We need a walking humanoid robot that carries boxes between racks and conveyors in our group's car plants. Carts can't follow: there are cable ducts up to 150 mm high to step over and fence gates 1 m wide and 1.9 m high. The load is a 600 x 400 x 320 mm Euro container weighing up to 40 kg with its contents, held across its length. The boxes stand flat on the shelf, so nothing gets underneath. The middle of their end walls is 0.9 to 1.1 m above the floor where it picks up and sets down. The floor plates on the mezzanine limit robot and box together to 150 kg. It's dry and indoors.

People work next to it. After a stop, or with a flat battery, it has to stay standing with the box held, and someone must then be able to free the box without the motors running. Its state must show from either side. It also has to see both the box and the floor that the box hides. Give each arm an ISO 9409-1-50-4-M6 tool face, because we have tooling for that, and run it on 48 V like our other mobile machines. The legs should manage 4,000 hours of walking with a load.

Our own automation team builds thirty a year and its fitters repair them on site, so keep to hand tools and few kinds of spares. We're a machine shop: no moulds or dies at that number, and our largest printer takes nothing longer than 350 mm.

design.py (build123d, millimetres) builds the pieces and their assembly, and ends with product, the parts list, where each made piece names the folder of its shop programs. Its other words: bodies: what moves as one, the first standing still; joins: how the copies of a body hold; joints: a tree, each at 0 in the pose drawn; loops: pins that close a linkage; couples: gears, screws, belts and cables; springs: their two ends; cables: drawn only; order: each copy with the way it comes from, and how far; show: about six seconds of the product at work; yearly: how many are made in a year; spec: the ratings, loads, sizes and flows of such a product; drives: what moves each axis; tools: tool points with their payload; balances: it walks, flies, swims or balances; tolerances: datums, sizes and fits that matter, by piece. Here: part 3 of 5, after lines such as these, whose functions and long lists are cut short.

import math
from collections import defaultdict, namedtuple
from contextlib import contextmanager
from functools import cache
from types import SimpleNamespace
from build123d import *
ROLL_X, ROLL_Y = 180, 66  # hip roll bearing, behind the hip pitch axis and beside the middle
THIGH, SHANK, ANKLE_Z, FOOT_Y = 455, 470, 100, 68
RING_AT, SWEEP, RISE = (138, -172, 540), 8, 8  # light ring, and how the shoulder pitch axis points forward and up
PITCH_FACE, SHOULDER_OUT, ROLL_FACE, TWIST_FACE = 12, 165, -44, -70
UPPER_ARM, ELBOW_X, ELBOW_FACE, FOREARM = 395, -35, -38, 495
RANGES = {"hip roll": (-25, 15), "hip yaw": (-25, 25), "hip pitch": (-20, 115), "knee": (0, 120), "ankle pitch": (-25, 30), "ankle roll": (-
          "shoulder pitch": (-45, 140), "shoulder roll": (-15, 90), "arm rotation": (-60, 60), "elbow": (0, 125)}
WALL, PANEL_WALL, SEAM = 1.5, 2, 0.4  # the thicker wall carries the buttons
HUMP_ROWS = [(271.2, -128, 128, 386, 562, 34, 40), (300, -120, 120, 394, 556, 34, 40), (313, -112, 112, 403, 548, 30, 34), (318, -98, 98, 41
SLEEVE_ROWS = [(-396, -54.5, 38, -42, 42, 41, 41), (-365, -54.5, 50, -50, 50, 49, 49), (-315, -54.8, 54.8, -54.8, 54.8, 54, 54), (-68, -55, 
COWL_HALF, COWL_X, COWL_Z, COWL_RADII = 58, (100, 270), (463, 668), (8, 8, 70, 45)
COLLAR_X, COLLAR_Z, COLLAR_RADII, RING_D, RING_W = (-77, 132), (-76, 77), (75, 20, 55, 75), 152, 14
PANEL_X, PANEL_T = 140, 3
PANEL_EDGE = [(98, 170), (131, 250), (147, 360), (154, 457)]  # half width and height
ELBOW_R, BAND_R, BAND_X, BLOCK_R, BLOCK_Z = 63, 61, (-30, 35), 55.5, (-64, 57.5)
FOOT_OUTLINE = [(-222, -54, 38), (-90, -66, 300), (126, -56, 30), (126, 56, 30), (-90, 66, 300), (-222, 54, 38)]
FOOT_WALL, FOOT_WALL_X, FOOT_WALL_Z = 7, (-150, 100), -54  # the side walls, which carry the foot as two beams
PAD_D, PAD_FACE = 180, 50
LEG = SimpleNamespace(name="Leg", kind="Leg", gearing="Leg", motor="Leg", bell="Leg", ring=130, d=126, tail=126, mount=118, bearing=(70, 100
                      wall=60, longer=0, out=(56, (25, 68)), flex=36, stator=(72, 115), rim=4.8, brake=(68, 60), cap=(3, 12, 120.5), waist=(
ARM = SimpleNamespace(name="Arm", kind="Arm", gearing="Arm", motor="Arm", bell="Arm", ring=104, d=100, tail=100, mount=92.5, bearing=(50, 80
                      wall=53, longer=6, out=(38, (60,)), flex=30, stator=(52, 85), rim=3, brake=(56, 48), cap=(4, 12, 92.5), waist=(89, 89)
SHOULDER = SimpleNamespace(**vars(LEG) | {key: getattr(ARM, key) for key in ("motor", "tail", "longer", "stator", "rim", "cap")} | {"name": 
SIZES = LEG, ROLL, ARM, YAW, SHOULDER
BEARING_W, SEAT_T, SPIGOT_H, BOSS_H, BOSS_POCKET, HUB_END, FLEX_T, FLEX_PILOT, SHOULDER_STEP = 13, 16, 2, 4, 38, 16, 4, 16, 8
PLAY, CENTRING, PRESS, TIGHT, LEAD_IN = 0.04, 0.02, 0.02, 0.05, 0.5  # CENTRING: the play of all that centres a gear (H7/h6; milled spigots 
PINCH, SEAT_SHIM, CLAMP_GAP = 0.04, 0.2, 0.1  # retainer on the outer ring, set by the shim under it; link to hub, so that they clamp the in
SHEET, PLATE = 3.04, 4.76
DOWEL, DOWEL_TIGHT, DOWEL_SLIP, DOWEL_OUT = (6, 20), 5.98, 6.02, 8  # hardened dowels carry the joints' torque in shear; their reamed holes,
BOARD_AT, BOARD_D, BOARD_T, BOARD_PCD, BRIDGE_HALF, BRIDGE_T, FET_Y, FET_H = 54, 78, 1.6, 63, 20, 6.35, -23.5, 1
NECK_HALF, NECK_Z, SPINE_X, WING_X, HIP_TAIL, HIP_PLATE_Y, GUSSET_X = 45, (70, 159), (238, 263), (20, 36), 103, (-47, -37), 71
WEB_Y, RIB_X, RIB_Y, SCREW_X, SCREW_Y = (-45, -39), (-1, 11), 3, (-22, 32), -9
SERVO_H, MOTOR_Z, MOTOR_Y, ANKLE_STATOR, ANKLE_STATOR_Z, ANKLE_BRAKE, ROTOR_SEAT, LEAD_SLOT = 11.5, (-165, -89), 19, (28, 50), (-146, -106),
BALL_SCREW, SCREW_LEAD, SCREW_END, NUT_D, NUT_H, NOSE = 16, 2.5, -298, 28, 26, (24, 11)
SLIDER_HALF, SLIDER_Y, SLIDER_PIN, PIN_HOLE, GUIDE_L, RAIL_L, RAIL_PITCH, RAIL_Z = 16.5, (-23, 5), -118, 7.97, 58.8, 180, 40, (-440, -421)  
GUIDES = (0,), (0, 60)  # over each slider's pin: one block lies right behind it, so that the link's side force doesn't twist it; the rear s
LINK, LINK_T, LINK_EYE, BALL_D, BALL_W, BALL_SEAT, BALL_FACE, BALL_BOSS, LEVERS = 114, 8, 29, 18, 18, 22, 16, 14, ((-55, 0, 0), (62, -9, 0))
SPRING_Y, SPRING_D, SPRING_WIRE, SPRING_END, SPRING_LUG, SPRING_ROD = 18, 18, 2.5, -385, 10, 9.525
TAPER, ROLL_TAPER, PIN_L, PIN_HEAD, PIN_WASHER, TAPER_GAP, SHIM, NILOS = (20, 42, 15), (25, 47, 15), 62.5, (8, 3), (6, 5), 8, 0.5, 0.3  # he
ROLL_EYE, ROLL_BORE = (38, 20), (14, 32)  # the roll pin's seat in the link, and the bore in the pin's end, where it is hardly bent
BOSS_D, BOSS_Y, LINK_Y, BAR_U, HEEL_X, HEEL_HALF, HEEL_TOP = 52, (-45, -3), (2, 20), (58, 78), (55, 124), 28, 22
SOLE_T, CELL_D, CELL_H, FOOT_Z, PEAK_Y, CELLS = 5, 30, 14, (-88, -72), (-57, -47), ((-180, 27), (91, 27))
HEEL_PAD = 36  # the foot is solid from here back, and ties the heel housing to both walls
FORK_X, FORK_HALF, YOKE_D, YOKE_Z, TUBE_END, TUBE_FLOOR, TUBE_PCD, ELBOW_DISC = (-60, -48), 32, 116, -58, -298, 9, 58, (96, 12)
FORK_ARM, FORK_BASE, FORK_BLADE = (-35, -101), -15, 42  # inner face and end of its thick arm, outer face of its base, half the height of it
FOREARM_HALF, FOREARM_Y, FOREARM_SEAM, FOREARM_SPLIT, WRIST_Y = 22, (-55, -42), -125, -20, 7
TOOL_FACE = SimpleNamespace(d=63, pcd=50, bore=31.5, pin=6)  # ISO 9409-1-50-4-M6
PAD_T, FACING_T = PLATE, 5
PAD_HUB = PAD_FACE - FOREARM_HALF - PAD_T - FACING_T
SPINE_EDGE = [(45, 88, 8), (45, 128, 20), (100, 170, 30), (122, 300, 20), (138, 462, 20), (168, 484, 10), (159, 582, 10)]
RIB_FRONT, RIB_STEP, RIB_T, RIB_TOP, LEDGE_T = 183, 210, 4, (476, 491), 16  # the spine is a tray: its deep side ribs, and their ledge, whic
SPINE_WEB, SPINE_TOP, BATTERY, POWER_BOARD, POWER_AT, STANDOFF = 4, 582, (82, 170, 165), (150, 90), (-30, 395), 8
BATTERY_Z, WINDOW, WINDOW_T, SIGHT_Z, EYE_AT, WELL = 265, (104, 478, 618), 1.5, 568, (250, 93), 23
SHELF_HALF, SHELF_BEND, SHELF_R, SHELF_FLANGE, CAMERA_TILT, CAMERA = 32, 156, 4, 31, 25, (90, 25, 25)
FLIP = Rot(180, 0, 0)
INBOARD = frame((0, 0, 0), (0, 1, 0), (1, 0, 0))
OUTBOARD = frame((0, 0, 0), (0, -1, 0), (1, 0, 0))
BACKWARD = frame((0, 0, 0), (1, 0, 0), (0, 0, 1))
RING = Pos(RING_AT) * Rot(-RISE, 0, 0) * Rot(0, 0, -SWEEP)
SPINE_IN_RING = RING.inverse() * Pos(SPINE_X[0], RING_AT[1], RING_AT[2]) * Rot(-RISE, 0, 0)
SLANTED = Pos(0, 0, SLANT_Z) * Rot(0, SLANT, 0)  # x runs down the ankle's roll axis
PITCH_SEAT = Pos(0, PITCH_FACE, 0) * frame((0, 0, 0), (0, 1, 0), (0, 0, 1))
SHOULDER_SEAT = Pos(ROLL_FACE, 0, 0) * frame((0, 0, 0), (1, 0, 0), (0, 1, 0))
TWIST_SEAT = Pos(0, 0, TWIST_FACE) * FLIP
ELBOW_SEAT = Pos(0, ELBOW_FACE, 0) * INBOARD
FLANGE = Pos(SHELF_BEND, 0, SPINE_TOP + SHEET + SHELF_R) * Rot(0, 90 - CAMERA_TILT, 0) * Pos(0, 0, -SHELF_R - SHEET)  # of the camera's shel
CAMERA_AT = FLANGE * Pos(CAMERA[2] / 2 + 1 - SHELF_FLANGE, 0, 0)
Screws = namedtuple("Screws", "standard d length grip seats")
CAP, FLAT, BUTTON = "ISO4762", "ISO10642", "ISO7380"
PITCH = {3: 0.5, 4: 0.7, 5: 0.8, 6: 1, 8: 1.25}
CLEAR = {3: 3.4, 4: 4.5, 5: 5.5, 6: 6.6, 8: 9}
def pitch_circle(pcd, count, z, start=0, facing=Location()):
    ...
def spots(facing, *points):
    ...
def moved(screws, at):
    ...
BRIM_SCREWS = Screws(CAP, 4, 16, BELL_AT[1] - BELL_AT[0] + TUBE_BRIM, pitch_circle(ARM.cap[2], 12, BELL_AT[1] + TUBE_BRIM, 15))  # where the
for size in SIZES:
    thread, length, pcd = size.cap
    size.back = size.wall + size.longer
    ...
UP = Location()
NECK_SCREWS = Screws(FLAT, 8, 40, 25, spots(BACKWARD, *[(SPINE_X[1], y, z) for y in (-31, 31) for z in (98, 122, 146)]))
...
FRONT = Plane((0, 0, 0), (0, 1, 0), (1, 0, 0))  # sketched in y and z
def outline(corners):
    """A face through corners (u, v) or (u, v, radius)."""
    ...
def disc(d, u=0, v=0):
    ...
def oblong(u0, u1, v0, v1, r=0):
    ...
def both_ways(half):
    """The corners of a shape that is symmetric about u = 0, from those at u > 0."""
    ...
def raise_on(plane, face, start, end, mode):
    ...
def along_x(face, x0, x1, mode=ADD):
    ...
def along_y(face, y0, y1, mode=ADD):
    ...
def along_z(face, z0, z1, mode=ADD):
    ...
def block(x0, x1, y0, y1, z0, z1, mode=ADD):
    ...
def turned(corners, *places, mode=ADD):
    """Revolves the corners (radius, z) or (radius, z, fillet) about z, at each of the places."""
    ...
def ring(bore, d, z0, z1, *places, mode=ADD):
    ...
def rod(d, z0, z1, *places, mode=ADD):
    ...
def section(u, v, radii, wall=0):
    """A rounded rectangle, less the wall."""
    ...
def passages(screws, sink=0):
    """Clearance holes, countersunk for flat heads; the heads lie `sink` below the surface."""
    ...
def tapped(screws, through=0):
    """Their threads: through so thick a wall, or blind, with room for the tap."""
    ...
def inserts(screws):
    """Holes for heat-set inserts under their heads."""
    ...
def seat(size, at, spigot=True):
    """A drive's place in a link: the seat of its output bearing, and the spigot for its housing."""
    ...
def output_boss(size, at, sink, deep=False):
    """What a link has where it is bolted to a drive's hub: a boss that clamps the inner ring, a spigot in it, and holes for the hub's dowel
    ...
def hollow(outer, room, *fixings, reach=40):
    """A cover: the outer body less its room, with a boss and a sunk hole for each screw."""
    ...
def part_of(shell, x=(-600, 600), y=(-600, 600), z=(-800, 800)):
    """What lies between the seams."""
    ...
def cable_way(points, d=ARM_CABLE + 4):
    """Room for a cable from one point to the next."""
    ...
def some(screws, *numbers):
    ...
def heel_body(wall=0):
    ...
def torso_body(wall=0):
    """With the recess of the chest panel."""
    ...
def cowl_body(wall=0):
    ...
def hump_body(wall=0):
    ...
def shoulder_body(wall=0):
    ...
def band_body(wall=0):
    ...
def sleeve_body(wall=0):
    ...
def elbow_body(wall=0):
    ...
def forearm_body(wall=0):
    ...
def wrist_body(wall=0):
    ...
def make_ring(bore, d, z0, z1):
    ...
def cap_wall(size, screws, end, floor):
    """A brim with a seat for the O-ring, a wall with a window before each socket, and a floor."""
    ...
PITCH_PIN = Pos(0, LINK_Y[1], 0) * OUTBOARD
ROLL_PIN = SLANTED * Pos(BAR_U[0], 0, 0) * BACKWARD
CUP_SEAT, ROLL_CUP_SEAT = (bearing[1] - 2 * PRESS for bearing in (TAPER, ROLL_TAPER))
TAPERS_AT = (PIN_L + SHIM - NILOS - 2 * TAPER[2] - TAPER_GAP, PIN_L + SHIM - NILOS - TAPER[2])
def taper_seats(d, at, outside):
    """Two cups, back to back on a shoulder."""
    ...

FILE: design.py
def make_rail():
    """Tapped from below, so that it goes into the shank with its blocks on."""
    with BuildPart() as rail:
        block(-7.5, 7.5, WEB_Y[1], WEB_Y[1] + 10, 0, RAIL_L)
        along_z(oblong(6.5, 8, WEB_Y[1] + 6, WEB_Y[1] + 8), 0, RAIL_L, CUT)
        along_z(oblong(-8, -6.5, WEB_Y[1] + 6, WEB_Y[1] + 8), 0, RAIL_L, CUT)
        rod(RAIL_SCREWS.d, -RAIL_SCREWS.length - 2, -RAIL_SCREWS.grip, *RAIL_SCREWS.seats, mode=CUT)
    return rail.part


def make_guide_block():
    y = WEB_Y[1]
    with BuildPart() as guide:
        block(-16, 16, y + 4, SLIDER_Y[0], SLIDER_PIN - GUIDE_L / 2, SLIDER_PIN + GUIDE_L / 2)
        along_z(outline(both_ways([(7.55, y), (7.55, y + 6.05), (6.55, y + 6.05), (6.55, y + 7.95), (7.55, y + 7.95), (7.55, y + 10.05)])), SLIDER_PIN - GUIDE_L / 2, SLIDER_PIN + GUIDE_L / 2, CUT)
        rod(3, -GUIDE_SCREWS.length - 1, -GUIDE_SCREWS.grip, *GUIDE_SCREWS.seats, mode=CUT)
    return guide.part


def slider_body(guides):
    """Hangs on the ball nut, rides on its guide blocks, and ends in a fork for the link."""
    along_y(outline(both_ways([(SLIDER_HALF, SLIDER_PIN - 17, 3), (SLIDER_HALF, 0)])), *SLIDER_Y)
    along_x(oblong(SCREW_Y - BALL_W / 2 - 0.05, SCREW_Y + BALL_W / 2 + 0.05, SLIDER_PIN - 26, SLIDER_PIN + 16.5, 6.5), -20, 20, CUT)
    rod(BALL_SCREW + 1.5, SLIDER_PIN + 11, 0, Pos(0, SCREW_Y, 0), mode=CUT)
    turned([(0, 0), (NOSE[0] / 2, 0), (NOSE[0] / 2, -NOSE[1] - 3), (NOSE[0] / 2 - 0.75, -NOSE[1] - 3), (NOSE[0] / 2 - 0.75, -NOSE[1] - 6), (0, -NOSE[1] - 6)], Pos(0, SCREW_Y, 0), mode=CUT)
    along_x(oblong(SCREW_Y - 8, SCREW_Y + 8, SLIDER_PIN + 26, -24, 6.5), -20, 20, CUT)
    rod(PIN_HOLE, -40, 40, Pos(0, 0, SLIDER_PIN) * INBOARD, mode=CUT)
    for z in guides:
        passages(moved(GUIDE_SCREWS, Pos(0, 0, z)), SLIDER_Y[1] - SLIDER_Y[0])


def make_front_slider():
    with BuildPart() as slider:
        slider_body(GUIDES[0])
        cheek, end = SCREW_Y + BALL_W / 2 + 0.05, SLIDER_PIN - 17
        along_x(outline([(cheek, end + 8), (cheek, end), (cheek + 3, end)]), -20, 20, CUT)  # the link leans this way as the foot rolls
    return slider.part


def make_rear_slider():
    with BuildPart() as slider:
        slider_body(GUIDES[1])
        block(-SLIDER_HALF, SLIDER_HALF, SLIDER_Y[1], SPRING_Y + 9, -SPRING_LUG, 0)
        along_z(outline(both_ways([(SLIDER_HALF, SLIDER_Y[0]), (SLIDER_HALF, SPRING_Y + 9, 14)])), -200, 0, KEEP)
        rod(round(SPRING_ROD) + 0.5, -SPRING_LUG, 0, Pos(0, SPRING_Y, 0), mode=CUT)
    return slider.part


def make_spring_rod():
    with BuildPart() as guide:
        rod(SPRING_ROD, SPRING_END, MOTOR_Z[0])
        tapped(Screws(CAP, 6, 12, 0, [Pos(0, 0, MOTOR_Z[0]), Pos(0, 0, SPRING_END) * FLIP]))
    return guide.part


def make_push_link():
    """Its ball joints lie at x = 0 and x = LINK."""
    with BuildPart() as link:
        with BuildSketch(Plane.XY.offset(-LINK_T / 2)) as face:
            add([disc(LINK_EYE), disc(LINK_EYE, LINK), oblong(0, LINK, -6, 6)])
            fillet([v for v in face.vertices() if abs(abs(v.Y) - 6) < 0.1], 10)
            add([disc(BALL_SEAT), disc(BALL_SEAT, LINK)], mode=CUT)
        extrude(amount=LINK_T)
    return link.part


def make_ball_seat():
    with BuildPart() as race:
        rod(BALL_SEAT + 2 * PRESS, -3.5, 3.5)
        Sphere(BALL_D / 2 + 0.05, mode=CUT)
    return race.part


def make_ball():
    """With its two spacers, which bring the bore down to 8."""
    with BuildPart() as ball:
        Sphere(BALL_D / 2)
        turned([(0, 5), (6.7, 5), (6.7, 6.5), (BALL_FACE / 2, BALL_W / 2 - 0.5), (BALL_FACE / 2, BALL_W / 2), (0, BALL_W / 2)], UP, FLIP)
        rod(8.02, -BALL_W, BALL_W, mode=CUT)
    return ball.part


# ---------------------------------------------------------------- Ankle and foot, about the ankle's pitch axis

LINK_OWN = SLANTED  # the ankle link is drawn with x along the roll axis


def make_ankle_link():
    own = LINK_OWN.inverse()
    hub, roll, (u0, u1), r = own.position, Pos(0, FOOT_Y, 0) * own * ROLL_PIN, BAR_U, ROLL_EYE[0] / 2
    with BuildPart() as link:
        along_y(outline([(hub.X - 22, hub.Z - 20, 19), (hub.X + 12, hub.Z - 20, 19), (u1, -r), (u1, r), (u0 - 28, r, 20), (hub.X - 22, hub.Z + 8, 19)]), *LINK_Y)
        along_x(outline([(LINK_Y[0], -r), (FOOT_Y + r, -r, r - 0.1), (FOOT_Y + r, r, r - 0.1), (LINK_Y[0], r)]), u0, u1)
        rod(ROLL_EYE[0], -ROLL_EYE[1], u1 - u0, roll)  # the whole foot hangs on this pin, so its seat is long
        for d, at, start, longer in (TAPER[0], own * PITCH_PIN, LINK_Y[1] - LINK_Y[0], 0), (ROLL_TAPER[0], roll, u1 - u0, ROLL_EYE[1]):
            rod(d + 6, start, TAPERS_AT[0] - NILOS, at)
            rod(d, -longer, TAPERS_AT[0], at, mode=CUT)
        rod(BALL_BOSS, -BALL_W - 3, -BALL_W, own * REAR_BALL_SCREW.seats[0])
        tapped(moved(REAR_BALL_SCREW, own))
    return link.part


def pin_seats(d, longer):
    """Where a pin is pressed into the link, and where its bearings slide on: diameter, from and to."""
    step = TAPERS_AT[0] - NILOS - 1
    return [(d + TIGHT, -longer, step), (d - PLAY / 2, step, PIN_L - LEAD_IN)]


def pin_body(d, longer=0, stock=0):
    (r, start, step), (slide, slide_from, slide_to) = ((size / 2 + stock, z0, z1) for size, z0, z1 in pin_seats(d, longer))
    head, back = (d + PIN_HEAD[0]) / 2, start - PIN_HEAD[1]
    turned([(0, back), (head - 1, back), (head, back + 1), (head, start), (r, start), (r, step), (slide, slide_from + LEAD_IN), (slide, slide_to - stock), (slide - stock - LEAD_IN, PIN_L), (0, PIN_L)])
    tapped(PIN_SCREW)


def make_ankle_pin():
    with BuildPart() as pin:
        pin_body(TAPER[0])
    return pin.part


def make_roll_pin(stock=0):
    """Its skin is hardened against fretting and fatigue; `stock` is left for grinding."""
    back = -ROLL_EYE[1] - PIN_HEAD[1]
    with BuildPart() as pin:
        pin_body(ROLL_TAPER[0], ROLL_EYE[1], stock)
        rod(ROLL_BORE[0], back, back + ROLL_BORE[1], mode=CUT)
    return pin.part


def make_pin_washer(bearing):
    r, thick = (bearing[0] + PIN_WASHER[0]) / 2, PIN_WASHER[1]
    with BuildPart() as washer:
        turned([(0, 0), (r, 0), (r, thick - 1), (r - 1, thick), (0, thick)], Pos(0, 0, PIN_L + SHIM))
        passages(PIN_SCREW)
    return washer.part


def heel_slope(half, start, mode):
    """A round back, which runs down the roll axis."""
    raise_on(Plane(ROLL_PIN), outline([(-100, -half), (half, -half, half - 0.1), (half, half, half - 0.1), (-100, half)]), start, 150, mode)


def make_heel_housing():
    with BuildPart() as heel:
        block(*HEEL_X, -HEEL_HALF - 1, HEEL_HALF + 1, FOOT_Z[1], HEEL_TOP)
        heel_slope(HEEL_HALF, TAPERS_AT[0] - 2, KEEP)
        taper_seats(ROLL_CUP_SEAT, ROLL_PIN, 40)
        along_z(oblong(70, 103, -15.5, 15.5, 10), FOOT_Z[1], FOOT_Z[1] + 17, CUT)
        along_z(oblong(70, 90, -15.5, 15.5, 9.8), FOOT_Z[1], FOOT_Z[1] + 24, CUT)
        tapped(HEEL_SCREWS)
        tapped(HEEL_COVER_SCREWS)
    return heel.part


def make_heel_cover():
    with BuildPart() as cover:
        hollow(heel_body(), heel_body(WALL), HEEL_COVER_SCREWS)
        with BuildPart(mode=CUT):
            block(0, HEEL_X[0] + 30, -HEEL_HALF - 1, HEEL_HALF + 1, FOOT_Z[1], HEEL_TOP)
            heel_slope(HEEL_HALF + 0.3, 0, KEEP)
            block(HEEL_X[0] + 28, 100, -50, 50, FOOT_Z[1], -38, CUT)
    return cover.part


def make_peak():
    """Carries the ball of the front link."""
    x, base = LEVERS[0][0], FOOT_WALL_Z
    with BuildPart() as peak:
        along_y(outline([(FOOT_WALL_X[0], base), (-40, base), (-40, -30, 20), (x + 4, 28, 10), (-105, base + 26, 120), (FOOT_WALL_X[0], base + 2)]), *PEAK_Y)
        rod(BALL_BOSS, -BALL_W - 3, -BALL_W, *FRONT_BALL_SCREW.seats)
        tapped(FRONT_BALL_SCREW, 12)
        tapped(PEAK_SCREWS)
    return peak.part


def foot_room(back, r=0):
    """Between the walls, from the toe to `back`; the outer wall is thicker where the peak stands."""
    (x0, y0, r0), (x1, y1, r1), (x2, y2, _) = ((x, -y - FOOT_WALL, r - FOOT_WALL) for x, y, r in FOOT_OUTLINE[:3])
    toe, peak, half = x0 + FOOT_WALL, PEAK_Y[1] + 3, y1 + (y2 - y1) * (back - x1) / (x2 - x1)
    ends = [(back, y, r) if r else (back, y) for y in (-half, half)]
    return outline([(toe, -y0, r0), (-135, -y0 - 7, 20), (-118, peak, 20), (-38, peak, 20), (-20, -y1 + 3.5, 20), *ends, (x1, y1, r1), (toe, y0, r0)])

def make_foot_frame():
    (low, deck), under, (front, back) = FOOT_Z, CELL_Z + CELL_H, FOOT_WALL_X
    with BuildPart() as foot:
        along_z(outline(FOOT_OUTLINE), low, FOOT_WALL_Z)
        along_z(foot_room(150), deck, FOOT_WALL_Z, CUT)
        block(-300, front, -80, 80, deck, FOOT_WALL_Z, CUT)
        block(back, 150, -80, 80, deck, FOOT_WALL_Z, CUT)
        along_z(foot_room(HEEL_PAD, 20), low, under, CUT)
        rod(CELL_D + 3, low, under, *[Pos(*at) for at in CELL_SPOTS[2:]], mode=CUT)
        along_z(oblong(HEEL_PAD - 12, CELLS[1][0], -4, 4, 3.9), low, low + 5, CUT)  # for the leads of the rear cells
        along_z(oblong(CELLS[1][0] - 4, CELLS[1][0] + 4, -20, 20, 3.9), low, low + 5, CUT)
        for screws in CELL_SCREWS, PEAK_SCREWS, AMPLIFIER_SCREWS:
            passages(screws)
        passages(HEEL_SCREWS, 8)
        tapped(TOE_SCREWS, CELL_SCREWS.grip)
        tapped(moved(IMU_SCREWS, FOOT_IMU_AT), CELL_SCREWS.grip)
        along_z(disc(8, *FOOT_RUN[-1][:2]), *FOOT_Z, CUT)
    return foot.part


def make_toe_cover():
    base = FOOT_Z[1]
    with BuildPart() as cover:
        along_z(outline(FOOT_OUTLINE), base, base + 12)
        fillet(cover.faces().sort_by(Axis.Z)[-1].edges(), 9)
        along_z(oblong(-168, 70, -42, 46, 26), base + 4, base + 20, CUT)
        block(HEEL_X[0] - 3, 200, -80, 80, base, base + 20, CUT)
        block(FOOT_WALL_X[0] - SEAM, 200, -80, 80, base + 4, base + 20, CUT)
        for y0, y1 in (-80, PEAK_Y[1] + 3.5), (51, 80):  # it lies between the walls
            block(FOOT_WALL_X[0] - SEAM, 200, y0, y1, base, base + 20, CUT)
        cable_way(FOOT_RUN[1:], 8)
        passages(TOE_SCREWS)
    return cover.part


def make_sole_plate():
    with BuildPart() as plate:
        along_z(outline(FOOT_OUTLINE), CELL_Z - PLATE, CELL_Z)
        along_z(oblong(-150, 60, -38, 38, 20), CELL_Z - PLATE, CELL_Z, CUT)
        passages(SOLE_SCREWS)
    return plate.part


def make_sole():
    with BuildPart() as sole:
        along_z(outline(FOOT_OUTLINE), -ANKLE_Z, -ANKLE_Z + SOLE_T)
    return sole.part


def make_load_cell():
    with BuildPart() as cell:
        rod(CELL_D, 0, CELL_H - 1)
        rod(14, 0, CELL_H)
        rod(5, 0, CELL_H, mode=CUT)
    return cell.part


def make_amplifier():
    with BuildPart() as box:
        along_z(oblong(-160, -104, -18, 18, 3), CELL_Z + CELL_H - 10, CELL_Z + CELL_H)
        rod(3, -AMPLIFIER_SCREWS.length - 2, 0, *AMPLIFIER_SCREWS.seats, mode=CUT)
    return box.part


# ---------------------------------------------------------------- Shoulders

SHOULDER_AT = Pos(0, -SHOULDER_OUT, 0)


def make_shoulder_bracket():
    """Holds the pitch drive; its foot is bolted to the spine, and the arm's cable and the light's lead pass notches in its rim."""
    foot = lambda x, y: tuple((SPINE_IN_RING * Pos(x, y, 0)).position)[:2]
    r = SHOULDER.ring / 2
    with BuildPart() as bracket:
        with BuildSketch() as plate:
            add([disc(2 * r), oblong(0, 110, -35, 36)])
            fillet([v for v in plate.vertices() if abs(math.hypot(v.X, v.Y) - r) < 0.01 and v.X > 0], 24)
            add([disc(20, side * 1.12 * RING_PORT[0], 1.12 * RING_PORT[1]) for side in (-1, 1)], mode=CUT)
        along_y(plate.sketch, PITCH_FACE, PITCH_FACE + SEAT_T)
        block(75, 110, PITCH_FACE, 66, -35, 36)
        along_z(outline([foot(0, -20), foot(30, -20), foot(30, 90), foot(0, 90)]), -50, 50, CUT)
        for x, deep in (68, 3), (88, 7):  # the rear cowl slides over these steps
            block(x, 120, PITCH_FACE, PITCH_FACE + deep, -70, 70, CUT)
        seat(SHOULDER, PITCH_SEAT)
        tapped(BRACKET_SCREWS)
        tapped(RING_SCREWS)
    return bracket.part


def make_light_ring():
    r, half = RING_D / 2, RING_W / 2
    with BuildPart() as light:
        turned([(r - 4, -half), (r, -half, 2), (r, half), (53, half), (53, 4), (r - 4, 4)], INBOARD)
        passages(RING_SCREWS)
        for side in -1, 1:  # for the arm's cable, and the lead of the LED strip
            along_y(disc(ARM_CABLE + 3, side * RING_PORT[0], RING_PORT[1]), 0, half, CUT)
    return light.part


def make_shoulder_fork():
    """From the hub of the pitch drive to the hub of the roll drive. The arm's weight twists it, so it is thick as far as the yoke leaves room, and tall beside the yoke."""
    (x0, x1), face, (inner, step), r = FORK_X, -3, FORK_ARM, (SHOULDER.bearing[0] + SHOULDER_STEP) / 2
    end = -SHOULDER_OUT - FORK_HALF
    with BuildPart() as fork:
        along_z(outline([(0, face), (-44, face), (x0, -30), (x0, end), (x1, end), (x1, step - 10, 10), (inner, step + 4, 10), (inner, FORK_BASE - 10, 10), (-16, FORK_BASE, 10), (0, FORK_BASE)]), -FORK_BLADE, FORK_BLADE)
        half = [(20, FORK_HALF), (-30, FORK_HALF, 20), (-62, FORK_HALF - 6, 40), (step - 6, FORK_BLADE, 30), (end, FORK_HALF, FORK_HALF - 4)]
        along_x(outline([*half, *[(y, -z, *rest) for y, z, *rest in reversed(half)]]), -70, 70, KEEP)
        with BuildSketch() as hub:
            add([disc(2 * r), oblong(inner - 5, 0, -FORK_HALF, FORK_HALF)])
            fillet([v for v in hub.vertices() if abs(abs(v.Y) - FORK_HALF) < 0.01 and v.X > inner], 12)
        along_y(hub.sketch, FORK_BASE, face)
        rod(2 * r, face, PITCH_FACE, INBOARD)
        output_boss(SHOULDER, PITCH_SEAT, 40, deep=True)
        output_boss(ARM, SHOULDER_AT * SHOULDER_SEAT, 11)
        rod(30, FORK_BASE - 10, PITCH_FACE + SPIGOT_H, INBOARD, mode=CUT)
        tapped(FRONT_LOBE_SCREWS)
    return fork.part


@cache
def shoulder_shell():
    inward = RISE - RANGES["shoulder roll"][0] + 2
    with BuildPart() as room:
        add(shoulder_body(WALL))
        for _, y, z in (at.position for at in REAR_LOBE_SCREWS.seats):
            block(-12, REAR_LOBE_SCREWS.grip, y - 7, y + 7, *sorted((0.86 * z, 1.3 * z)), CUT)
    with BuildPart() as shell:
        hollow(shoulder_body(), room.part, FRONT_LOBE_SCREWS)
        passages(REAR_LOBE_SCREWS, 80)
        inserts(REAR_LOBE_SCREWS)
        slot = outline([(-SHOULDER_OUT - 80, -80), (-SHOULDER_OUT + 82, -80), (-SHOULDER_OUT + 82, -20), (-SHOULDER_OUT + 40, 80), (-SHOULDER_OUT - 80, 80)])
        along_x(slot, BAND_X[0] - 0.6, BAND_X[1] + 0.6, CUT)
        block(FORK_X[0], 0, -SHOULDER_OUT, -5, -FORK_HALF - 0.3, FORK_HALF + 0.3, CUT)
        rod(2 * SLEEVE_ROWS[-1][4] + 14, -140, TWIST_FACE + 6, SHOULDER_AT * Rot(inward, 0, 0), mode=CUT)  # the arm swings in here
    return shell.part


def make_shoulder_front_cover():
    return part_of(shoulder_shell(), x=(-100, 0))


def make_shoulder_rear_cover():
    return part_of(shoulder_shell(), x=(SEAM, 100))


def make_shoulder_yoke():
    """Holds the roll drive, and stands on the hub of the arm's rotation drive."""
    r = ARM.d / 2 + 1
    with BuildPart() as yoke:
        with BuildSketch() as plate:
            add([disc(YOKE_D), oblong(-40, 40, YOKE_Z + 2, -20)])
            fillet([v for v in plate.vertices() if abs(abs(v.X) - 40) < 0.01 and v.Y > -50], 10)
        along_z(outline([(-30, -40), (16, -40, 10), (29, -22, 10), (29, 22, 10), (16, 40, 10), (-30, 40)]), YOKE_Z, -20)
        along_x(disc(2 * r), -60, 60, CUT)
        along_x(plate.sketch, -30, ROLL_FACE + SEAT_T)
        along_x(disc(YOKE_D), ROLL_FACE, ROLL_FACE + SEAT_T)
        rod(ARM.bearing[0] + SHOULDER_STEP, TWIST_FACE, YOKE_Z)
        seat(ARM, SHOULDER_SEAT)
        along_x(disc(2 * r - 2) & oblong(-r, r, -r, -10), ROLL_FACE + SEAT_T, ROLL_FACE + SEAT_T + SPIGOT_H, CUT)  # no spigot beside the cradle
        output_boss(ARM, TWIST_SEAT, 25, deep=True)
        tapped(BAND_SCREWS)
    return yoke.part


def make_shoulder_band():
    with BuildPart() as band:
        hollow(band_body(), band_body(WALL), BAND_SCREWS)
        along_x(disc(YOKE_D + 1), -60, ROLL_FACE + SEAT_T + SEAM, CUT)
        cable_way(BAND_RUN[5:7], 12)
    return band.part


# ---------------------------------------------------------------- Upper arm

ELBOW_AT = Pos(ELBOW_X, 0, -UPPER_ARM)
TUBE_TOP = TWIST_FACE - ARM.back - TUBE_END
MOTOR_END = TWIST_SEAT * Pos(0, 0, ARM.back)


def make_arm_ring():
    """The seat of the rotation drive's bearing."""
    with BuildPart() as seat_ring:
        ring(ARM.lip, ARM.ring, 0, SEAT_T)
        seat(ARM, Location())
        tapped(moved(some(SLEEVE_SCREWS, 0, 1), TWIST_SEAT.inverse()))
    return seat_ring.part


def make_arm_tube():
    """Closes the rotation drive, and carries the elbow."""
    with BuildPart() as tube:
        cap_wall(ARM, BRIM_SCREWS, TUBE_TOP, TUBE_FLOOR)
        rod(24, TUBE_TOP - TUBE_FLOOR, TUBE_TOP, mode=CUT)
        tapped(moved(TUBE_SCREWS._replace(seats=TUBE_HOLES), MOTOR_END.inverse()), TUBE_FLOOR)
        rod(DOWEL_TIGHT, 0, TUBE_FLOOR, *pitch_circle(TUBE_PCD, 2, TUBE_TOP - TUBE_FLOOR), mode=CUT)
    return tube.part


def make_elbow_bracket():
    (d, thick), r, half = ELBOW_DISC, ARM.ring / 2, 29
    under = TUBE_END - thick
    with BuildPart() as bracket:
        with BuildSketch() as plate:
            add([disc(2 * r, ELBOW_X, -UPPER_ARM), outline([(-d / 2, TUBE_END), (-d / 2, under), (-half, under, 10), (-half, -UPPER_ARM), (ELBOW_X + 44, -UPPER_ARM - 20),
                                                            (half, -UPPER_ARM + 45, 30), (half, under, 10), (d / 2, under), (d / 2, TUBE_END)])])
            fillet([v for v in plate.vertices() if abs(math.hypot(v.X - ELBOW_X, v.Y + UPPER_ARM) - r) < 0.01 and v.X > ELBOW_X and v.Y != -UPPER_ARM], 11)
        along_y(plate.sketch, ELBOW_FACE, ELBOW_FACE + SEAT_T)
        ring(d, 2 * d, under - 11, TUBE_END, mode=CUT)
        rod(d, under, TUBE_END)
        rod(24 - PLAY, TUBE_END, TUBE_END + 3)
        for side in -1, 1:
            along_z(oblong(side * 38, side * 60, -12, 60, 11), under, TUBE_END, CUT)
        seat(ARM, ELBOW_AT * ELBOW_SEAT)
        passages(TUBE_SCREWS)
        rod(DOWEL_SLIP, 0, DOWEL[1] + 1, *TUBE_DOWELS, mode=CUT)
        tapped(some(SLEEVE_SCREWS, 2, 3))
        along_z(disc(21, *(1.14 * v for v in TUBE_RUN[0][:2])), under, TUBE_END, CUT)  # for the cable
        tapped(moved(ELBOW_SCREWS, ELBOW_AT))
    return bracket.part


@cache
def arm_sleeve():
    with BuildPart() as sleeve:
        hollow(sleeve_body(), sleeve_body(WALL), SLEEVE_SCREWS)
        rod(2 * ELBOW_R + 3, -70, 70, ELBOW_AT * INBOARD, mode=CUT)
        along_y(outline([(-70, -UPPER_ARM + 88), (-40, -UPPER_ARM + 80), (-5, -UPPER_ARM + 40), (-70, -UPPER_ARM + 40)]), -70, 70, CUT)  # the forearm folds in here
        block(-60, 31, ELBOW_FACE - 0.5, ELBOW_FACE + SEAT_T + 0.5, -UPPER_ARM - 10, -UPPER_ARM + 10, CUT)
        cable_way(SLEEVE_RUN[1:], 11)
        cable_way([ELBOW_AT.position + at for at in ELBOW_OUT_RUN[4:6]], SENSOR_CABLE + 4)
    return sleeve.part


def make_outer_sleeve():
    return part_of(arm_sleeve(), y=(-70, -SEAM / 2))


def make_inner_sleeve():
    return part_of(arm_sleeve(), y=(SEAM / 2, 70))


def make_elbow_cover():
    """About the elbow's axis."""
    with BuildPart() as housing:
        hollow(elbow_body(), elbow_body(WALL), ELBOW_SCREWS)
        along_y(outline([(-12, 20), (-12, 80), (90, 80), (90, -45), (30, -45)]), -60, ELBOW_FACE + SEAT_T, CUT)
        rod(19, ELBOW_R - 12, ELBOW_R + 12, Pos(TUBE_RUN[0][0] - ELBOW_X - 3, TUBE_RUN[0][1]), mode=CUT)  # the cable from the upper arm bends in it
        cable_way(ELBOW_OUT_RUN[3:5])
    return housing.part


# ---------------------------------------------------------------- Forearm: it serves either side

def make_forearm_frame():
    half, (outer, inner), r = FOREARM_HALF, FOREARM_Y, TOOL_FACE.d / 2
    end, root = -FOREARM - r, -ELBOW_R - 6
    with BuildPart() as forearm:
        along_y(outline(both_ways([(r, end, r - 0.1), (r, -FOREARM + 20, 12), (half, -FOREARM + 50, 20), (half, -180, 40), (40, -10, 40), (40, 40, 39.9)])), outer, half)
        block(-50, 50, ELBOW_FACE - 1.2, half, root, 50, CUT)
        along_y(disc(ARM.ring + 2), inner, half, CUT)
        for y, z in (-36, -92), (-half, -175), (-14, -440):  # the outer face steps in with the covers
            block(-50, 50, outer, y, end - 1, z, CUT)
        along_y(outline(both_ways([(half - 8, -205, 10), (half - 4, -170), (28, root - 5, 10)])), outer, -half, CUT)
        for z0, z1, wide, floor in (-104, root - 4, 26, -18), (-266, -112, 19, -19), (-408, -274, 19.8, -20), (-455, -416, 19.8, -12):
            along_y(oblong(-wide, wide, z0, z1, 7), floor, half, CUT)
        along_y(outline(both_ways([(25, -112, 7), (19, -190, 7)])), -19, half, CUT)
        along_y(oblong(-50, 50, end - 1, -FOREARM + 29), outer, WRIST_Y, CUT)
        rod(10, WRIST_SCREWS.seats[0].position.Y - WRIST_Y, -WRIST_SCREWS.grip, WRIST_SCREWS.seats[0])
        output_boss(ARM, ELBOW_SEAT, 12)
        rod(TOOL_FACE.bore, -12, 0, TOOL_AT, mode=CUT)
        rod(TOOL_FACE.pin, -8, 0, TOOL_AT * TOOL_PIN, mode=CUT)
        tapped(moved(PAD_SCREWS, TOOL_AT))
        for screws in ELBOW_CAP_SCREWS, CUFF_SCREWS, FOREARM_SCREWS, WRIST_SCREWS, WRIST_SEAM_SCREWS:
            tapped(screws)
        tapped(moved(IMU_SCREWS, ARM_IMU_AT), 3)
        along_y(oblong(-3.5, 3.5, -80, -10, 3.4), outer, outer + 4.5, CUT)  # for the cable
    return forearm.part


@cache
def forearm_shell():
    with BuildPart() as shell:
        hollow(forearm_body(), forearm_body(WALL), ELBOW_CAP_SCREWS, CUFF_SCREWS, FOREARM_SCREWS)
        rod(2 * ELBOW_R + 4.5, ELBOW_FACE - 1.2, 70, INBOARD, mode=CUT)
        cable_way(FOREARM_RUN[:2], 7)
    return shell.part


def make_elbow_cap():
    return part_of(forearm_shell(), y=(-70, FOREARM_SPLIT), z=(FOREARM_SEAM, 80))


def make_forearm_cuff():
    return part_of(forearm_shell(), y=(FOREARM_SPLIT + SEAM, 70), z=(FOREARM_SEAM, 0))


def make_forearm_outer_cover():
    return part_of(forearm_shell(), y=(-70, -SEAM / 2), z=(-FOREARM, FOREARM_SEAM - SEAM))


def make_forearm_inner_cover():
    return part_of(forearm_shell(), y=(SEAM / 2, 70), z=(-FOREARM, FOREARM_SEAM - SEAM))


def make_wrist_cover():
    with BuildPart() as cover:
        hollow(wrist_body(), wrist_body(WALL), WRIST_SCREWS, WRIST_SEAM_SCREWS)
    return cover.part


def make_pad_hub():
    pilot = (TOOL_FACE.bore - PLAY) / 2
    with BuildPart() as hub:
        turned([(11, -5), (pilot - LEAD_IN, -5), (pilot, -5 + LEAD_IN), (pilot, 0), (33, 0), (34, PAD_HUB - 7), (46, PAD_HUB - 1.5), (46, PAD_HUB), (19, PAD_HUB), (19, 3), (11, 3)])
        rod(CLEAR[6], 0, PAD_HUB, *pitch_circle(TOOL_FACE.pcd, 4, 0, 45), mode=CUT)
        rod(DOWEL_SLIP, 0, PAD_HUB, TOOL_PIN, mode=CUT)
    return hub.part


def make_pad_disc():
    with BuildPart() as pad:
        rod(PAD_D, PAD_HUB, PAD_HUB + PAD_T)
        passages(PAD_SCREWS._replace(grip=PAD_T))
    return pad.part


def make_pad_facing():
    with BuildPart() as facing:
        rod(PAD_D, PAD_HUB + PAD_T, PAD_HUB + PAD_T + FACING_T)
        rod(8, PAD_HUB, PAD_FACE, *pitch_circle(TOOL_FACE.pcd, 4, 0, 45), mode=CUT)  # to reach the screws
    return facing.part


def make_imu():
    with BuildPart() as imu:
        along_z(oblong(-11, 11, -16, 16, 3), 0, 2)
        block(-11, 11, -8.5, 8.5, 0, 9)
        passages(IMU_SCREWS)
    return imu.part


# ---------------------------------------------------------------- Torso, about the middle between the hips

def across(at):
    """The same place on the other side of the robot."""
    plane, flip = Plane(at), lambda v: Vector(v.X, -v.Y, v.Z)
    return Location(Plane(flip(plane.origin), flip(plane.x_dir), flip(plane.z_dir)))


def on_both_sides(screws):
    return screws._replace(seats=[*screws.seats, *map(across, screws.seats)])


def make_spine():
    """A web between two deep ribs, which carry the load's moment from the shoulders past the battery into the pelvis."""
    (front, back), t, ledge = SPINE_X, RIB_T, NECK_Z[1]
    sides = [(y - t, z, 15) for y, z, _ in SPINE_EDGE[3:5]]
    floor = [(SPINE_EDGE[2][0] - t + 1, ledge + LEDGE_T, 16)]
    edge = outline(both_ways(SPINE_EDGE))
    with BuildPart() as spine:
        along_x(edge, front, back)
        with BuildSketch() as ribs:
            add(outline(both_ways([*SPINE_EDGE[:4], SPINE_EDGE[4][:2], (SPINE_EDGE[4][0] + 3, RIB_TOP[1])])) & oblong(-200, 200, ledge, 600))
            add(outline(both_ways([*floor, sides[0], sides[1][:2], (sides[1][0] - 1, RIB_TOP[1] + 1)])), mode=CUT)
        along_x(ribs.sketch, RIB_FRONT, front)
        block(RIB_FRONT, RIB_STEP, -200, 200, RIB_TOP[0], RIB_TOP[1], CUT)  # the shoulder's drive goes in over this step
        along_x(edge & oblong(-200, 200, SPINE_TOP - t - 1, SPINE_TOP), RIB_STEP, front)  # takes the pads' squeeze from shoulder to shoulder
        with BuildSketch() as pocket:
            add(outline(both_ways([(42, ledge - 1, 10), (52, ledge - 11, 7), (floor[0][0] - 4, ledge + LEDGE_T + 2, 16), sides[0], (130, 426, 7), (106, 428, 7), (106, 566, 14)])))
            add([disc(12, *tuple(at.position)[1:]) for at in on_both_sides(FLANK_SCREWS).seats], mode=CUT)
        along_x(pocket.sketch, front + SPINE_WEB, back, CUT)
        for side in -1, 1:  # a cross brace is left behind the battery
            along_x(outline([(side * 16, BATTERY_Z, 7), (side * 92, BATTERY_Z - 48, 7), (side * 104, BATTERY_Z + 54, 7)]), front, back, CUT)
            along_x(outline([(0, BATTERY_Z + side * 10, 7), (-62, BATTERY_Z + side * 49, 7), (62, BATTERY_Z + side * 49, 7)]), front, back, CUT)
        along_x(oblong(-20, 20, 94, 152, 11), front, back, CUT)
        for y0, y1, z0, z1 in (-94, -30, 362, 426), (-18, 32, 340, 390), (30, 84, 452, 526), (-18, 18, 472, 508):  # windows behind the units; the brake resistor lies on metal all over
            along_x(oblong(y0, y1, z0, z1, 11), front, back, CUT)
        for y0, y1, z in (-90, -24, 547), (24, 90, 547), (52, 98, 347):  # for cables
            along_x(oblong(y0, y1, z, z + 14, 6.9), front, back, CUT)
        for screws in NECK_SCREWS, LEDGE_SCREWS, BATTERY_SCREWS, on_both_sides(moved(BRACKET_SCREWS, RING)), *UNIT_SCREWS.values():
            passages(screws)
        tapped(moved(POWER_SCREWS, POWER_FRAME), SPINE_WEB)
        tapped(moved(IMU_SCREWS, TORSO_IMU_AT), SPINE_WEB)
        for screws in on_both_sides(FLANK_SCREWS), HUMP_SCREWS, COWL_SCREWS, SHELF_SCREWS:
            tapped(screws)
        rod(8, -18, 0, *EYES, mode=CUT)
    return spine.part


def make_battery():
    deep, wide, high = BATTERY
    with BuildPart() as battery:
        along_x(oblong(-wide / 2, wide / 2, BATTERY_Z - high / 2, BATTERY_Z + high / 2, 8), SPINE_X[0] - deep, SPINE_X[0])
        block(SPINE_X[0] - 16, SPINE_X[0] - 4, 70, 84, BATTERY_Z, BATTERY_Z + high / 2 + 12)  # the plug for the main switch and the charger
        rod(6, -BATTERY_SCREWS.length - 3, -BATTERY_SCREWS.grip, *BATTERY_SCREWS.seats, mode=CUT)
    return battery.part


def make_unit(name):
    (y, z), (deep, wide, high), back = UNITS[name]
    x = SPINE_X[0] + SPINE_WEB if back else SPINE_X[0] - deep
    screws = UNIT_SCREWS[name]
    with BuildPart() as unit:
        along_x(oblong(y - wide / 2, y + wide / 2, z - high / 2, z + high / 2, 5), x, x + deep)
        rod(3, -screws.length - 2, -screws.grip, *screws.seats, mode=CUT)
        if name == "Vision computer":
            ring(26, 66, -12, 0, Pos(x + deep, y, z) * BACKWARD, mode=CUT)  # its fan
    return unit.part


def make_power_board():
    wide, high = POWER_BOARD
    with BuildPart() as board:
        along_z(oblong(-wide / 2, wide / 2, -high / 2, high / 2, 3), 0, BOARD_T)
        rod(3.2, -BOARD_T, 0, *POWER_SCREWS.seats, mode=CUT)
        rod(2.4, 0, BOARD_T, *(Pos(*at) for at in FUSES.values()), mode=CUT)  # for the pegs of the fuse holders
        rod(TERMINAL_HOLE, 0, BOARD_T, *(Pos(*PLUGS[name]) * Pos(*at) for name in ("battery plus", "battery minus") for at in TERMINAL_PINS), mode=CUT)
    return board.part


def make_light_switch():
    with BuildPart() as switch:
        block(-3.3, 3.3, -5, 5, 0, 2.3)
    return switch.part


def shelf_blank(front):
    """What lies flat on the spine, up to `front`."""
    back = SPINE_X[1] - 3
    along_z(outline([(front, -SHELF_HALF), (back, -SHELF_HALF, 6), (back, SHELF_HALF, 6), (front, SHELF_HALF)]), SPINE_TOP, SPINE_TOP + SHEET)
    along_z(oblong(SHELF_BEND + 18, SPINE_X[0] - 12, -16, 16, 8), SPINE_TOP, SPINE_TOP + SHEET, CUT)
    passages(SHELF_SCREWS)


def shelf_flange(at):
    raise_on(Plane(at), outline([(-SHELF_FLANGE, -SHELF_HALF, 6), (0, -SHELF_HALF), (0, SHELF_HALF), (-SHELF_FLANGE, SHELF_HALF, 6)]), 0, SHEET, ADD)
    passages(moved(CAMERA_SCREWS, at * FLANGE.inverse() * CAMERA_AT))


def make_camera_shelf():
    """Its flange tips the camera down, so that it sees the pads and the load."""
    with BuildPart() as shelf:
        shelf_blank(SHELF_BEND)
        revolve(FRONT.offset(SHELF_BEND) * oblong(-SHELF_HALF, SHELF_HALF, SPINE_TOP, SPINE_TOP + SHEET), Axis((SHELF_BEND, 0, SPINE_TOP + SHEET + SHELF_R), (0, 1, 0)), 90 - CAMERA_TILT)
        shelf_flange(FLANGE)
    return shelf.part


def make_camera():
    wide, deep, high = CAMERA
    with BuildPart() as camera:
        along_z(oblong(-high / 2, high / 2, -wide / 2, wide / 2, 10), -deep, 0)
        rod(9, -deep, 1 - deep, *spots(UP, *[(0, y, 0) for y in (-32, -10, 18, 33)]), mode=CUT)
        rod(3, -CAMERA_SCREWS.length - 2, -SHEET, *CAMERA_SCREWS.seats, mode=CUT)
    return camera.part


def make_lifting_eye():
    with BuildPart() as eye:
        rod(8, -13, 0)
        rod(20, 0, 6)
        with Locations(Pos(0, 0, 18) * BACKWARD):
            Torus(14, 4)
    return eye.part


def make_stop_button_nut():
    return make_ring(22, 28, -PANEL_WALL - 6, -PANEL_WALL)


def make_stop_button():
    with BuildPart() as button:
        turned([(0, -34), (11, -34), (11, 0), (15, 0), (15, 6), (9, 6), (9, 14), (20, 14), (20, 24, 8), (0, 24)])
    return button.part

def make_panel_unit(face_d, deep):
    """A switch with its button, or a socket with its opening."""
    with BuildPart() as unit:
        turned([(0, -PANEL_DEEP), (PANEL_D / 2, -PANEL_DEEP), (PANEL_D / 2, 0), (11, 0), (11, 1), (10, 2), (0, 2)])
        rod(face_d, 2 - deep, 2, mode=CUT)
    return unit.part


def make_release_switch():
    """Turned by its key, against a spring."""
    with BuildPart() as switch:
        add(make_panel_unit(14, 0.5))
        block(-4, 4, -1, 1, -8, 2, CUT)
    return switch.part


def make_flank():
    """The left half of the chest's shell."""
    ledge = [(y - 16, z) for y, z in PANEL_EDGE]
    panel = some(PANEL_SCREWS, 0, 1, 2)
    with BuildPart() as flank:
        hollow(torso_body(), torso_body(WALL), FLANK_SCREWS)
        along_x(outline(both_ways([(ledge[0][0] + 4, ledge[0][1] + 10), *ledge[1:-1], (ledge[-1][0], 470)])), PANEL_X, PANEL_X + 12, CUT)
        rod(11, -panel.length - 4, -panel.grip, *panel.seats)
        inserts(panel)
        block(PANEL_X + 8, SPINE_X[1] + 1, -139.5, 0, 450, 470, CUT)
        block(SPINE_X[1], 280, -122, 0, 392, 470, CUT)
        for x, half in (ROLL_X, NECK_HALF + 1), (SPINE_X[0], NECK_HALF + 9):
            block(x - 1, SPINE_X[1] + 1, -half, 0, 120, 140, CUT)
        along_y(oblong(198, 228, 278, 340, 14.9), -200, -100, CUT)  # the opening in the side
        for run in WAIST_RUN[3:5], KNEE_RUN[3:]:
            cable_way(run, LEG_CABLE + 6)
        rod(12, 0, 40, *BATTERY_SCREWS.seats, mode=CUT)  # to reach the battery's screws
        block(0, 300, -200, -SEAM / 2, 100, 500, KEEP)
    return flank.part


def make_chest_panel():
    with BuildPart() as panel:
        along_x(outline(both_ways([(y - 0.8, z + 0.8 * (k == 0), 4) if k in (0, 3) else (y - 0.8, z) for k, (y, z) in enumerate(PANEL_EDGE)])), PANEL_X, PANEL_X + PANEL_T)
        along_x(oblong(-5, 5, 308, 334, 4.9), PANEL_X, PANEL_X + PANEL_T, CUT)  # for the floor camera's lead
        passages(PANEL_SCREWS)
    return panel.part


@cache
def cowl_shell():
    wide, z0, z1 = WINDOW
    with BuildPart() as shell:
        hollow(cowl_body(), cowl_body(WALL), COWL_SCREWS, reach=20)
        along_x(oblong(-wide / 2 - 2.5, wide / 2 + 2.5, z0 - 2.5, z1 + 2.5, 8), COWL_X[0] + 1, COWL_X[0] + WINDOW_T + WALL)
        rod(SHOULDER.ring + 4, 0, 14, RING * INBOARD, across(RING) * OUTBOARD, mode=CUT)
        rod(22, 0, 5, *EYES, mode=CUT)
        block(PANEL_X + 8, SPINE_X[1] + 1, -149, 149, 450, 470, CUT)
        block(HUMP_ROWS[0][0] - SEAM, 280, -130, 130, 450, 564, CUT)
        block(SPINE_X[1], 280, -122, 122, 450, 548, CUT)
        along_x(oblong(-wide / 2 + 4, wide / 2 - 4, SIGHT_Z, z1 - 4, 6), COWL_X[0] - 1, COWL_X[0] + 6, CUT)
        along_x(oblong(-wide / 2 - 0.3, wide / 2 + 0.3, z0 - 0.3, z1 + 0.3, 6), COWL_X[0] - 1, COWL_X[0] + WINDOW_T, CUT)
    return shell.part


def cowl_section(front, middle):
    # Front and rear cowl are each bonded from a middle and two collars, which fit the printer
    x, y = (0, COWL_SPLIT) if front else (COWL_SPLIT + SEAM, 300), (-COWL_HALF, COWL_HALF) if middle else (-220, -COWL_HALF)
    with BuildPart() as flanges:
        along_y(Face(section(COWL_X, COWL_Z, COWL_RADII, 1), [section(COWL_X, COWL_Z, COWL_RADII, 7.5)]), -COWL_HALF - WALL, WALL - COWL_HALF)
        block(0, 300, -100, 0, 400, WINDOW[2] + 7, CUT)
        mirror(about=Plane.XZ)
    add([cowl_shell(), flanges.part])
    block(*x, *y, 400, 700, KEEP)


def make_front_cowl():
    with BuildPart() as cowl:
        cowl_section(True, True)
        block(COWL_SPLIT - 12, COWL_SPLIT, -48, 48, 651, COWL_Z[1] - 1)
        inserts(BROW_SCREWS)
    return cowl.part


def make_front_collar():
    with BuildPart() as collar:
        cowl_section(True, False)
    return collar.part


def make_rear_cowl():
    with BuildPart() as cowl:
        cowl_section(False, True)
        block(COWL_SPLIT + SEAM, COWL_SPLIT + 8, -48, 48, 651, COWL_Z[1] - 1)
        passages(BROW_SCREWS, 90)
    return cowl.part


def make_rear_collar():
    with BuildPart() as collar:
        cowl_section(False, False)
    return collar.part


def make_camera_window():
    wide, z0, z1 = WINDOW
    with BuildPart() as window:
        along_x(oblong(-wide / 2, wide / 2, z0, z1, 6), COWL_X[0], COWL_X[0] + WINDOW_T)
    return window.part


def make_computer_cover():
    """Covers the computers; air comes in at its back and leaves below."""
    with BuildPart() as hump:
        hollow(hump_body(), hump_body(PANEL_WALL), HUMP_SCREWS)
        rod(13, -HUMP_SCREWS.grip, 0, *HUMP_SCREWS.seats)
        passages(HUMP_SCREWS, 40)
        rod(22.3, -10, 1, STOP_AT, mode=CUT)
        rod(PANEL_D + 0.4, -10, 1, *PANEL_UNITS.values(), mode=CUT)
        for k in range(7):
            along_x(oblong(-84, -20, 461 + 9 * k, 465 + 9 * k, 1.9), 310, 320, CUT)
            along_z(oblong(278, 300, -66 + 20 * k, -58 + 20 * k, 3.9), 380, 402, CUT)
    return hump.part


# ---------------------------------------------------------------- The load

CRATE, CRATE_RIB, SQUEEZE = (400, 600, 320), 62, 0.3  # the pads' rubber gives so much


def make_crate(between):
    """A Euro container; its short walls lie so far apart."""
    deep, wide, high = (v / 2 for v in CRATE)
    with BuildPart() as crate:
        along_z(oblong(-deep + 14, deep - 14, -between / 2, between / 2, 6), -high, high)
        for z in high - 4, high - 30, high - CRATE_RIB, -high + 12:
            along_z(oblong(-deep, deep, -wide, wide, 10), z, z + 4)
        for y in -270, -225, -75, 75, 225, 270:
            block(-deep + 1, deep - 1, y - 2, y + 2, -high + 14, high - 2)
        for x in -172, -135, 135, 172:
            block(x - 2, x + 2, -between / 2 - 4, between / 2 + 4, -high + 14, high - 2)
            block(x - 2, x + 2, -wide + 1, wide - 1, high - 60, high - 2)
        along_z(oblong(-deep + 17, deep - 17, -between / 2 + 3, between / 2 - 3, 4), -high + 4, high, CUT)
        block(-60, 60, -wide, wide, high - 57, high - 31, CUT)
    return crate.part


# ---------------------------------------------------------------- Pieces

ALLOY, SHEET_ALLOY, NYLON = "aluminium 7075-T6", "aluminium 5052-H32", "PA12"
ANODISED, PAINTED = "black anodised", "#262626 paint"
PIECES = {}


def made(material, finish, *names, handed=False):
    for name in (f"{side} {name}" for name in names for side in ("Left", "Right")) if handed else names:
        PIECES[name] = {"folder": name.lower().replace(" ", "_"), "material": material, "finish": finish}


def bought(name, what, material=None, grams=None, finish=None, threads=()):
    facts = {"bought": what, "material": material, "grams": grams, "finish": finish, "threads": list(threads)}
    PIECES[name] = {key: value for key, value in facts.items() if value}


def thread(d, start, end, male=False, pitch=None):
    return {"male": male, "d": d, "pitch": pitch or PITCH[d], "from": list(start), "to": list(end)}


def threads_for(screws):
    return [thread(screws.d, (at * Pos(0, 0, -screws.grip)).position, (at * Pos(0, 0, -screws.length - 1)).position) for at in screws.seats]


made(ALLOY, ANODISED, "Pelvis", "Spine", "Thigh frame", "Motor block", "Front slider", "Rear slider", "Heel housing", "Push link",
     "Shoulder fork", "Shoulder yoke", "Arm ring", "Arm tube", "Forearm frame", "Pad hub")
made(ALLOY, ANODISED, "hip block", "hip bracket", "hip strap", "hip plate", "shank frame", "ankle link", "peak", "foot frame", "shoulder bracket", "elbow bracket", handed=True)
made(SHEET_ALLOY, ANODISED, "Thrust plate", "Brake plate", "Sole plate", "Pad disc", "Camera shelf")
made(SHEET_ALLOY, "aluminium", "Heat bridge")
made(NYLON, PAINTED, "Pelvis cover", "Waist cover", "Front cowl", "Rear cowl", "Computer cover", "Thigh outer cover A", "Thigh outer cover B", "Thigh inner cover A",
     "Thigh inner cover B", "Elbow cap", "Forearm cuff", "Forearm outer cover", "Forearm inner cover", "Wrist cover", "Heel cover")
made(NYLON, PAINTED, "block cover", "hip cover", "knee cover", "calf outer cover", "calf inner cover", "shin outer cover", "shin inner cover", "toe cover", "flank",
     "front collar", "rear collar", "shoulder front cover", "shoulder rear cover", "shoulder band", "outer sleeve", "inner sleeve", "elbow cover", handed=True)
made("ABS", "#1e2730 plastic", "Chest panel")
made("acrylic", "#1a2024 plastic", "Camera window")
made("PC", "#5cf0c0 plastic", "Light ring")
made("rubber NBR", "black rubber", "Sole")
made("rubber NR", "black rubber", "Pad facing")  # soft natural rubber, for its grip
made("alloy steel 42CrMo4", "blackened steel", "Ankle pin")
made("alloy steel 42CrMo4", "steel", "Motor shaft", "Arm motor shaft", "Roll pin")
made("stainless steel 303", "stainless steel", "Pin washer", "Roll pin washer", "Spring rod")
made("spring steel", "blackened steel", "ankle spring", handed=True)
made("FR4", "green plastic", "Driver board", "Power board")


def unit(what, names, grams, finish="steel"):
    """The parts of a bought unit of steel, with their grams."""
    for name, mass in zip(names, grams):
        bought(name, what, "steel", mass, "copper" if "stator" in name else finish)


for size in SIZES:
    made(ALLOY, ANODISED, f"{size.name} drive housing", f"{size.kind} hub", f"{size.bell} end bell", f"{size.motor} drive cap")
    made("wear steel 450 HB", "blackened steel", f"{size.kind} retainer")
    made("stainless steel 303", "stainless steel", f"{size.name} encoder shaft")
for name, what, *grams in (("Leg", "size 32 cup, high torque, 80:1 (hip pitch 100:1, shoulder pitch 160:1), mean 217 N m, peak 395 N m", 510, 130, 250), ("Roll", "size 32 flat, 120:1, mean 151 N m, peak 247 N m", 280, 70, 160),
                           ("Arm", "size 25 cup, high torque, 160:1 (hip yaw 100:1), mean 140 N m, peak 229 N m", 200, 70, 110)):
    unit(f"strain wave reducer set with Oldham hub, {what}", (f"{name} circular spline", f"{name} flexspline", f"{name} wave generator"), grams)
for name, what, *grams in (("Leg", "115 x 22, 48 V, 4100 rpm, 1.9 N m, peak 5 N m at 45 A", 500, 140), ("Arm", "85 x 28, 48 V, 3300 rpm, 1.5 N m, peak 2.7 N m at 20 A", 335, 85),
                           ("Yaw", "85 x 22, 48 V, 4100 rpm, 0.9 N m, peak 2.2 N m at 20 A", 250, 60), ("Ankle", "50 x 40, 48 V, 4800 rpm, 0.8 N m, peak 2.2 N m at 25 A", 255, 85)):
    unit(f"frameless motor {what}, with thermistor", (f"{name} stator", f"{name} rotor"), grams)
for size, name, *grams in (LEG, "RB7013", 220, 130), (ARM, "RB5013", 180, 90):
    unit(f"crossed roller bearing {name}, sealed", (f"{size.kind} output bearing outer ring", f"{size.kind} output bearing inner ring"), grams)
    bought(f"{size.kind} seat shim", f"shim ring {size.lip + 1} x {size.bearing[1]}, chosen so that the outer ring stands {PINCH} proud", "steel", 1.5, "steel")
for name, what, *grams in (("Brake", "68 x 14, 24 V 8 W, 2.5 N m", 220, 20), ("Arm brake", "56 x 14, 24 V 6 W, 1.3 N m", 147, 13), ("Ankle brake", "48 x 14, 24 V 5 W, 0.62 N m", 110, 10)):
    unit(f"spring-applied brake {what}", (name, f"{name} disc"), grams, "blackened steel")
PIECES["Ankle brake"]["threads"] = threads_for(ANKLE_BRAKE_SCREWS)
for ring_ in "outer", "inner":
    bought(f"Front bearing {ring_} ring", "BEARING 6803")
    bought(f"Rear bearing {ring_} ring", "BEARING 6802")
unit("double row angular contact bearing 3201", ("Thrust bearing outer ring", "Thrust bearing inner ring"), (38, 14))
unit("ball bearing 6907-2RS, 35 x 55 x 10", ("Trunnion bearing outer ring", "Trunnion bearing inner ring"), (50, 25))
bought("Disc spring", "disc spring for ball bearings 23.7 x 14.3 x 0.4", "spring steel", 0.9, "blackened steel")
PIECES["Disc spring"]["flexible"] = True
bought("Nilos ring", "Nilos ring 32004 AV", "steel", 3, "zinc steel")
unit("tapered roller bearing 32004", ("Ankle bearing cup", "Ankle bearing cone"), (58, 40))
bought("Roll Nilos ring", "Nilos ring 32005 AV", "steel", 3.5, "zinc steel")
unit("tapered roller bearing 32005", ("Roll bearing cup", "Roll bearing cone"), (64, 47))
unit("spherical plain bearing GEH10C with spacers 8 x 18", ("Spherical bearing seat", "Spherical bearing ball"), (8, 18))
SCREW_UNIT = "ball screw 16 x 2.5, ends machined, nut with six turns of 2 mm balls, dynamic rating 7.5 kN"
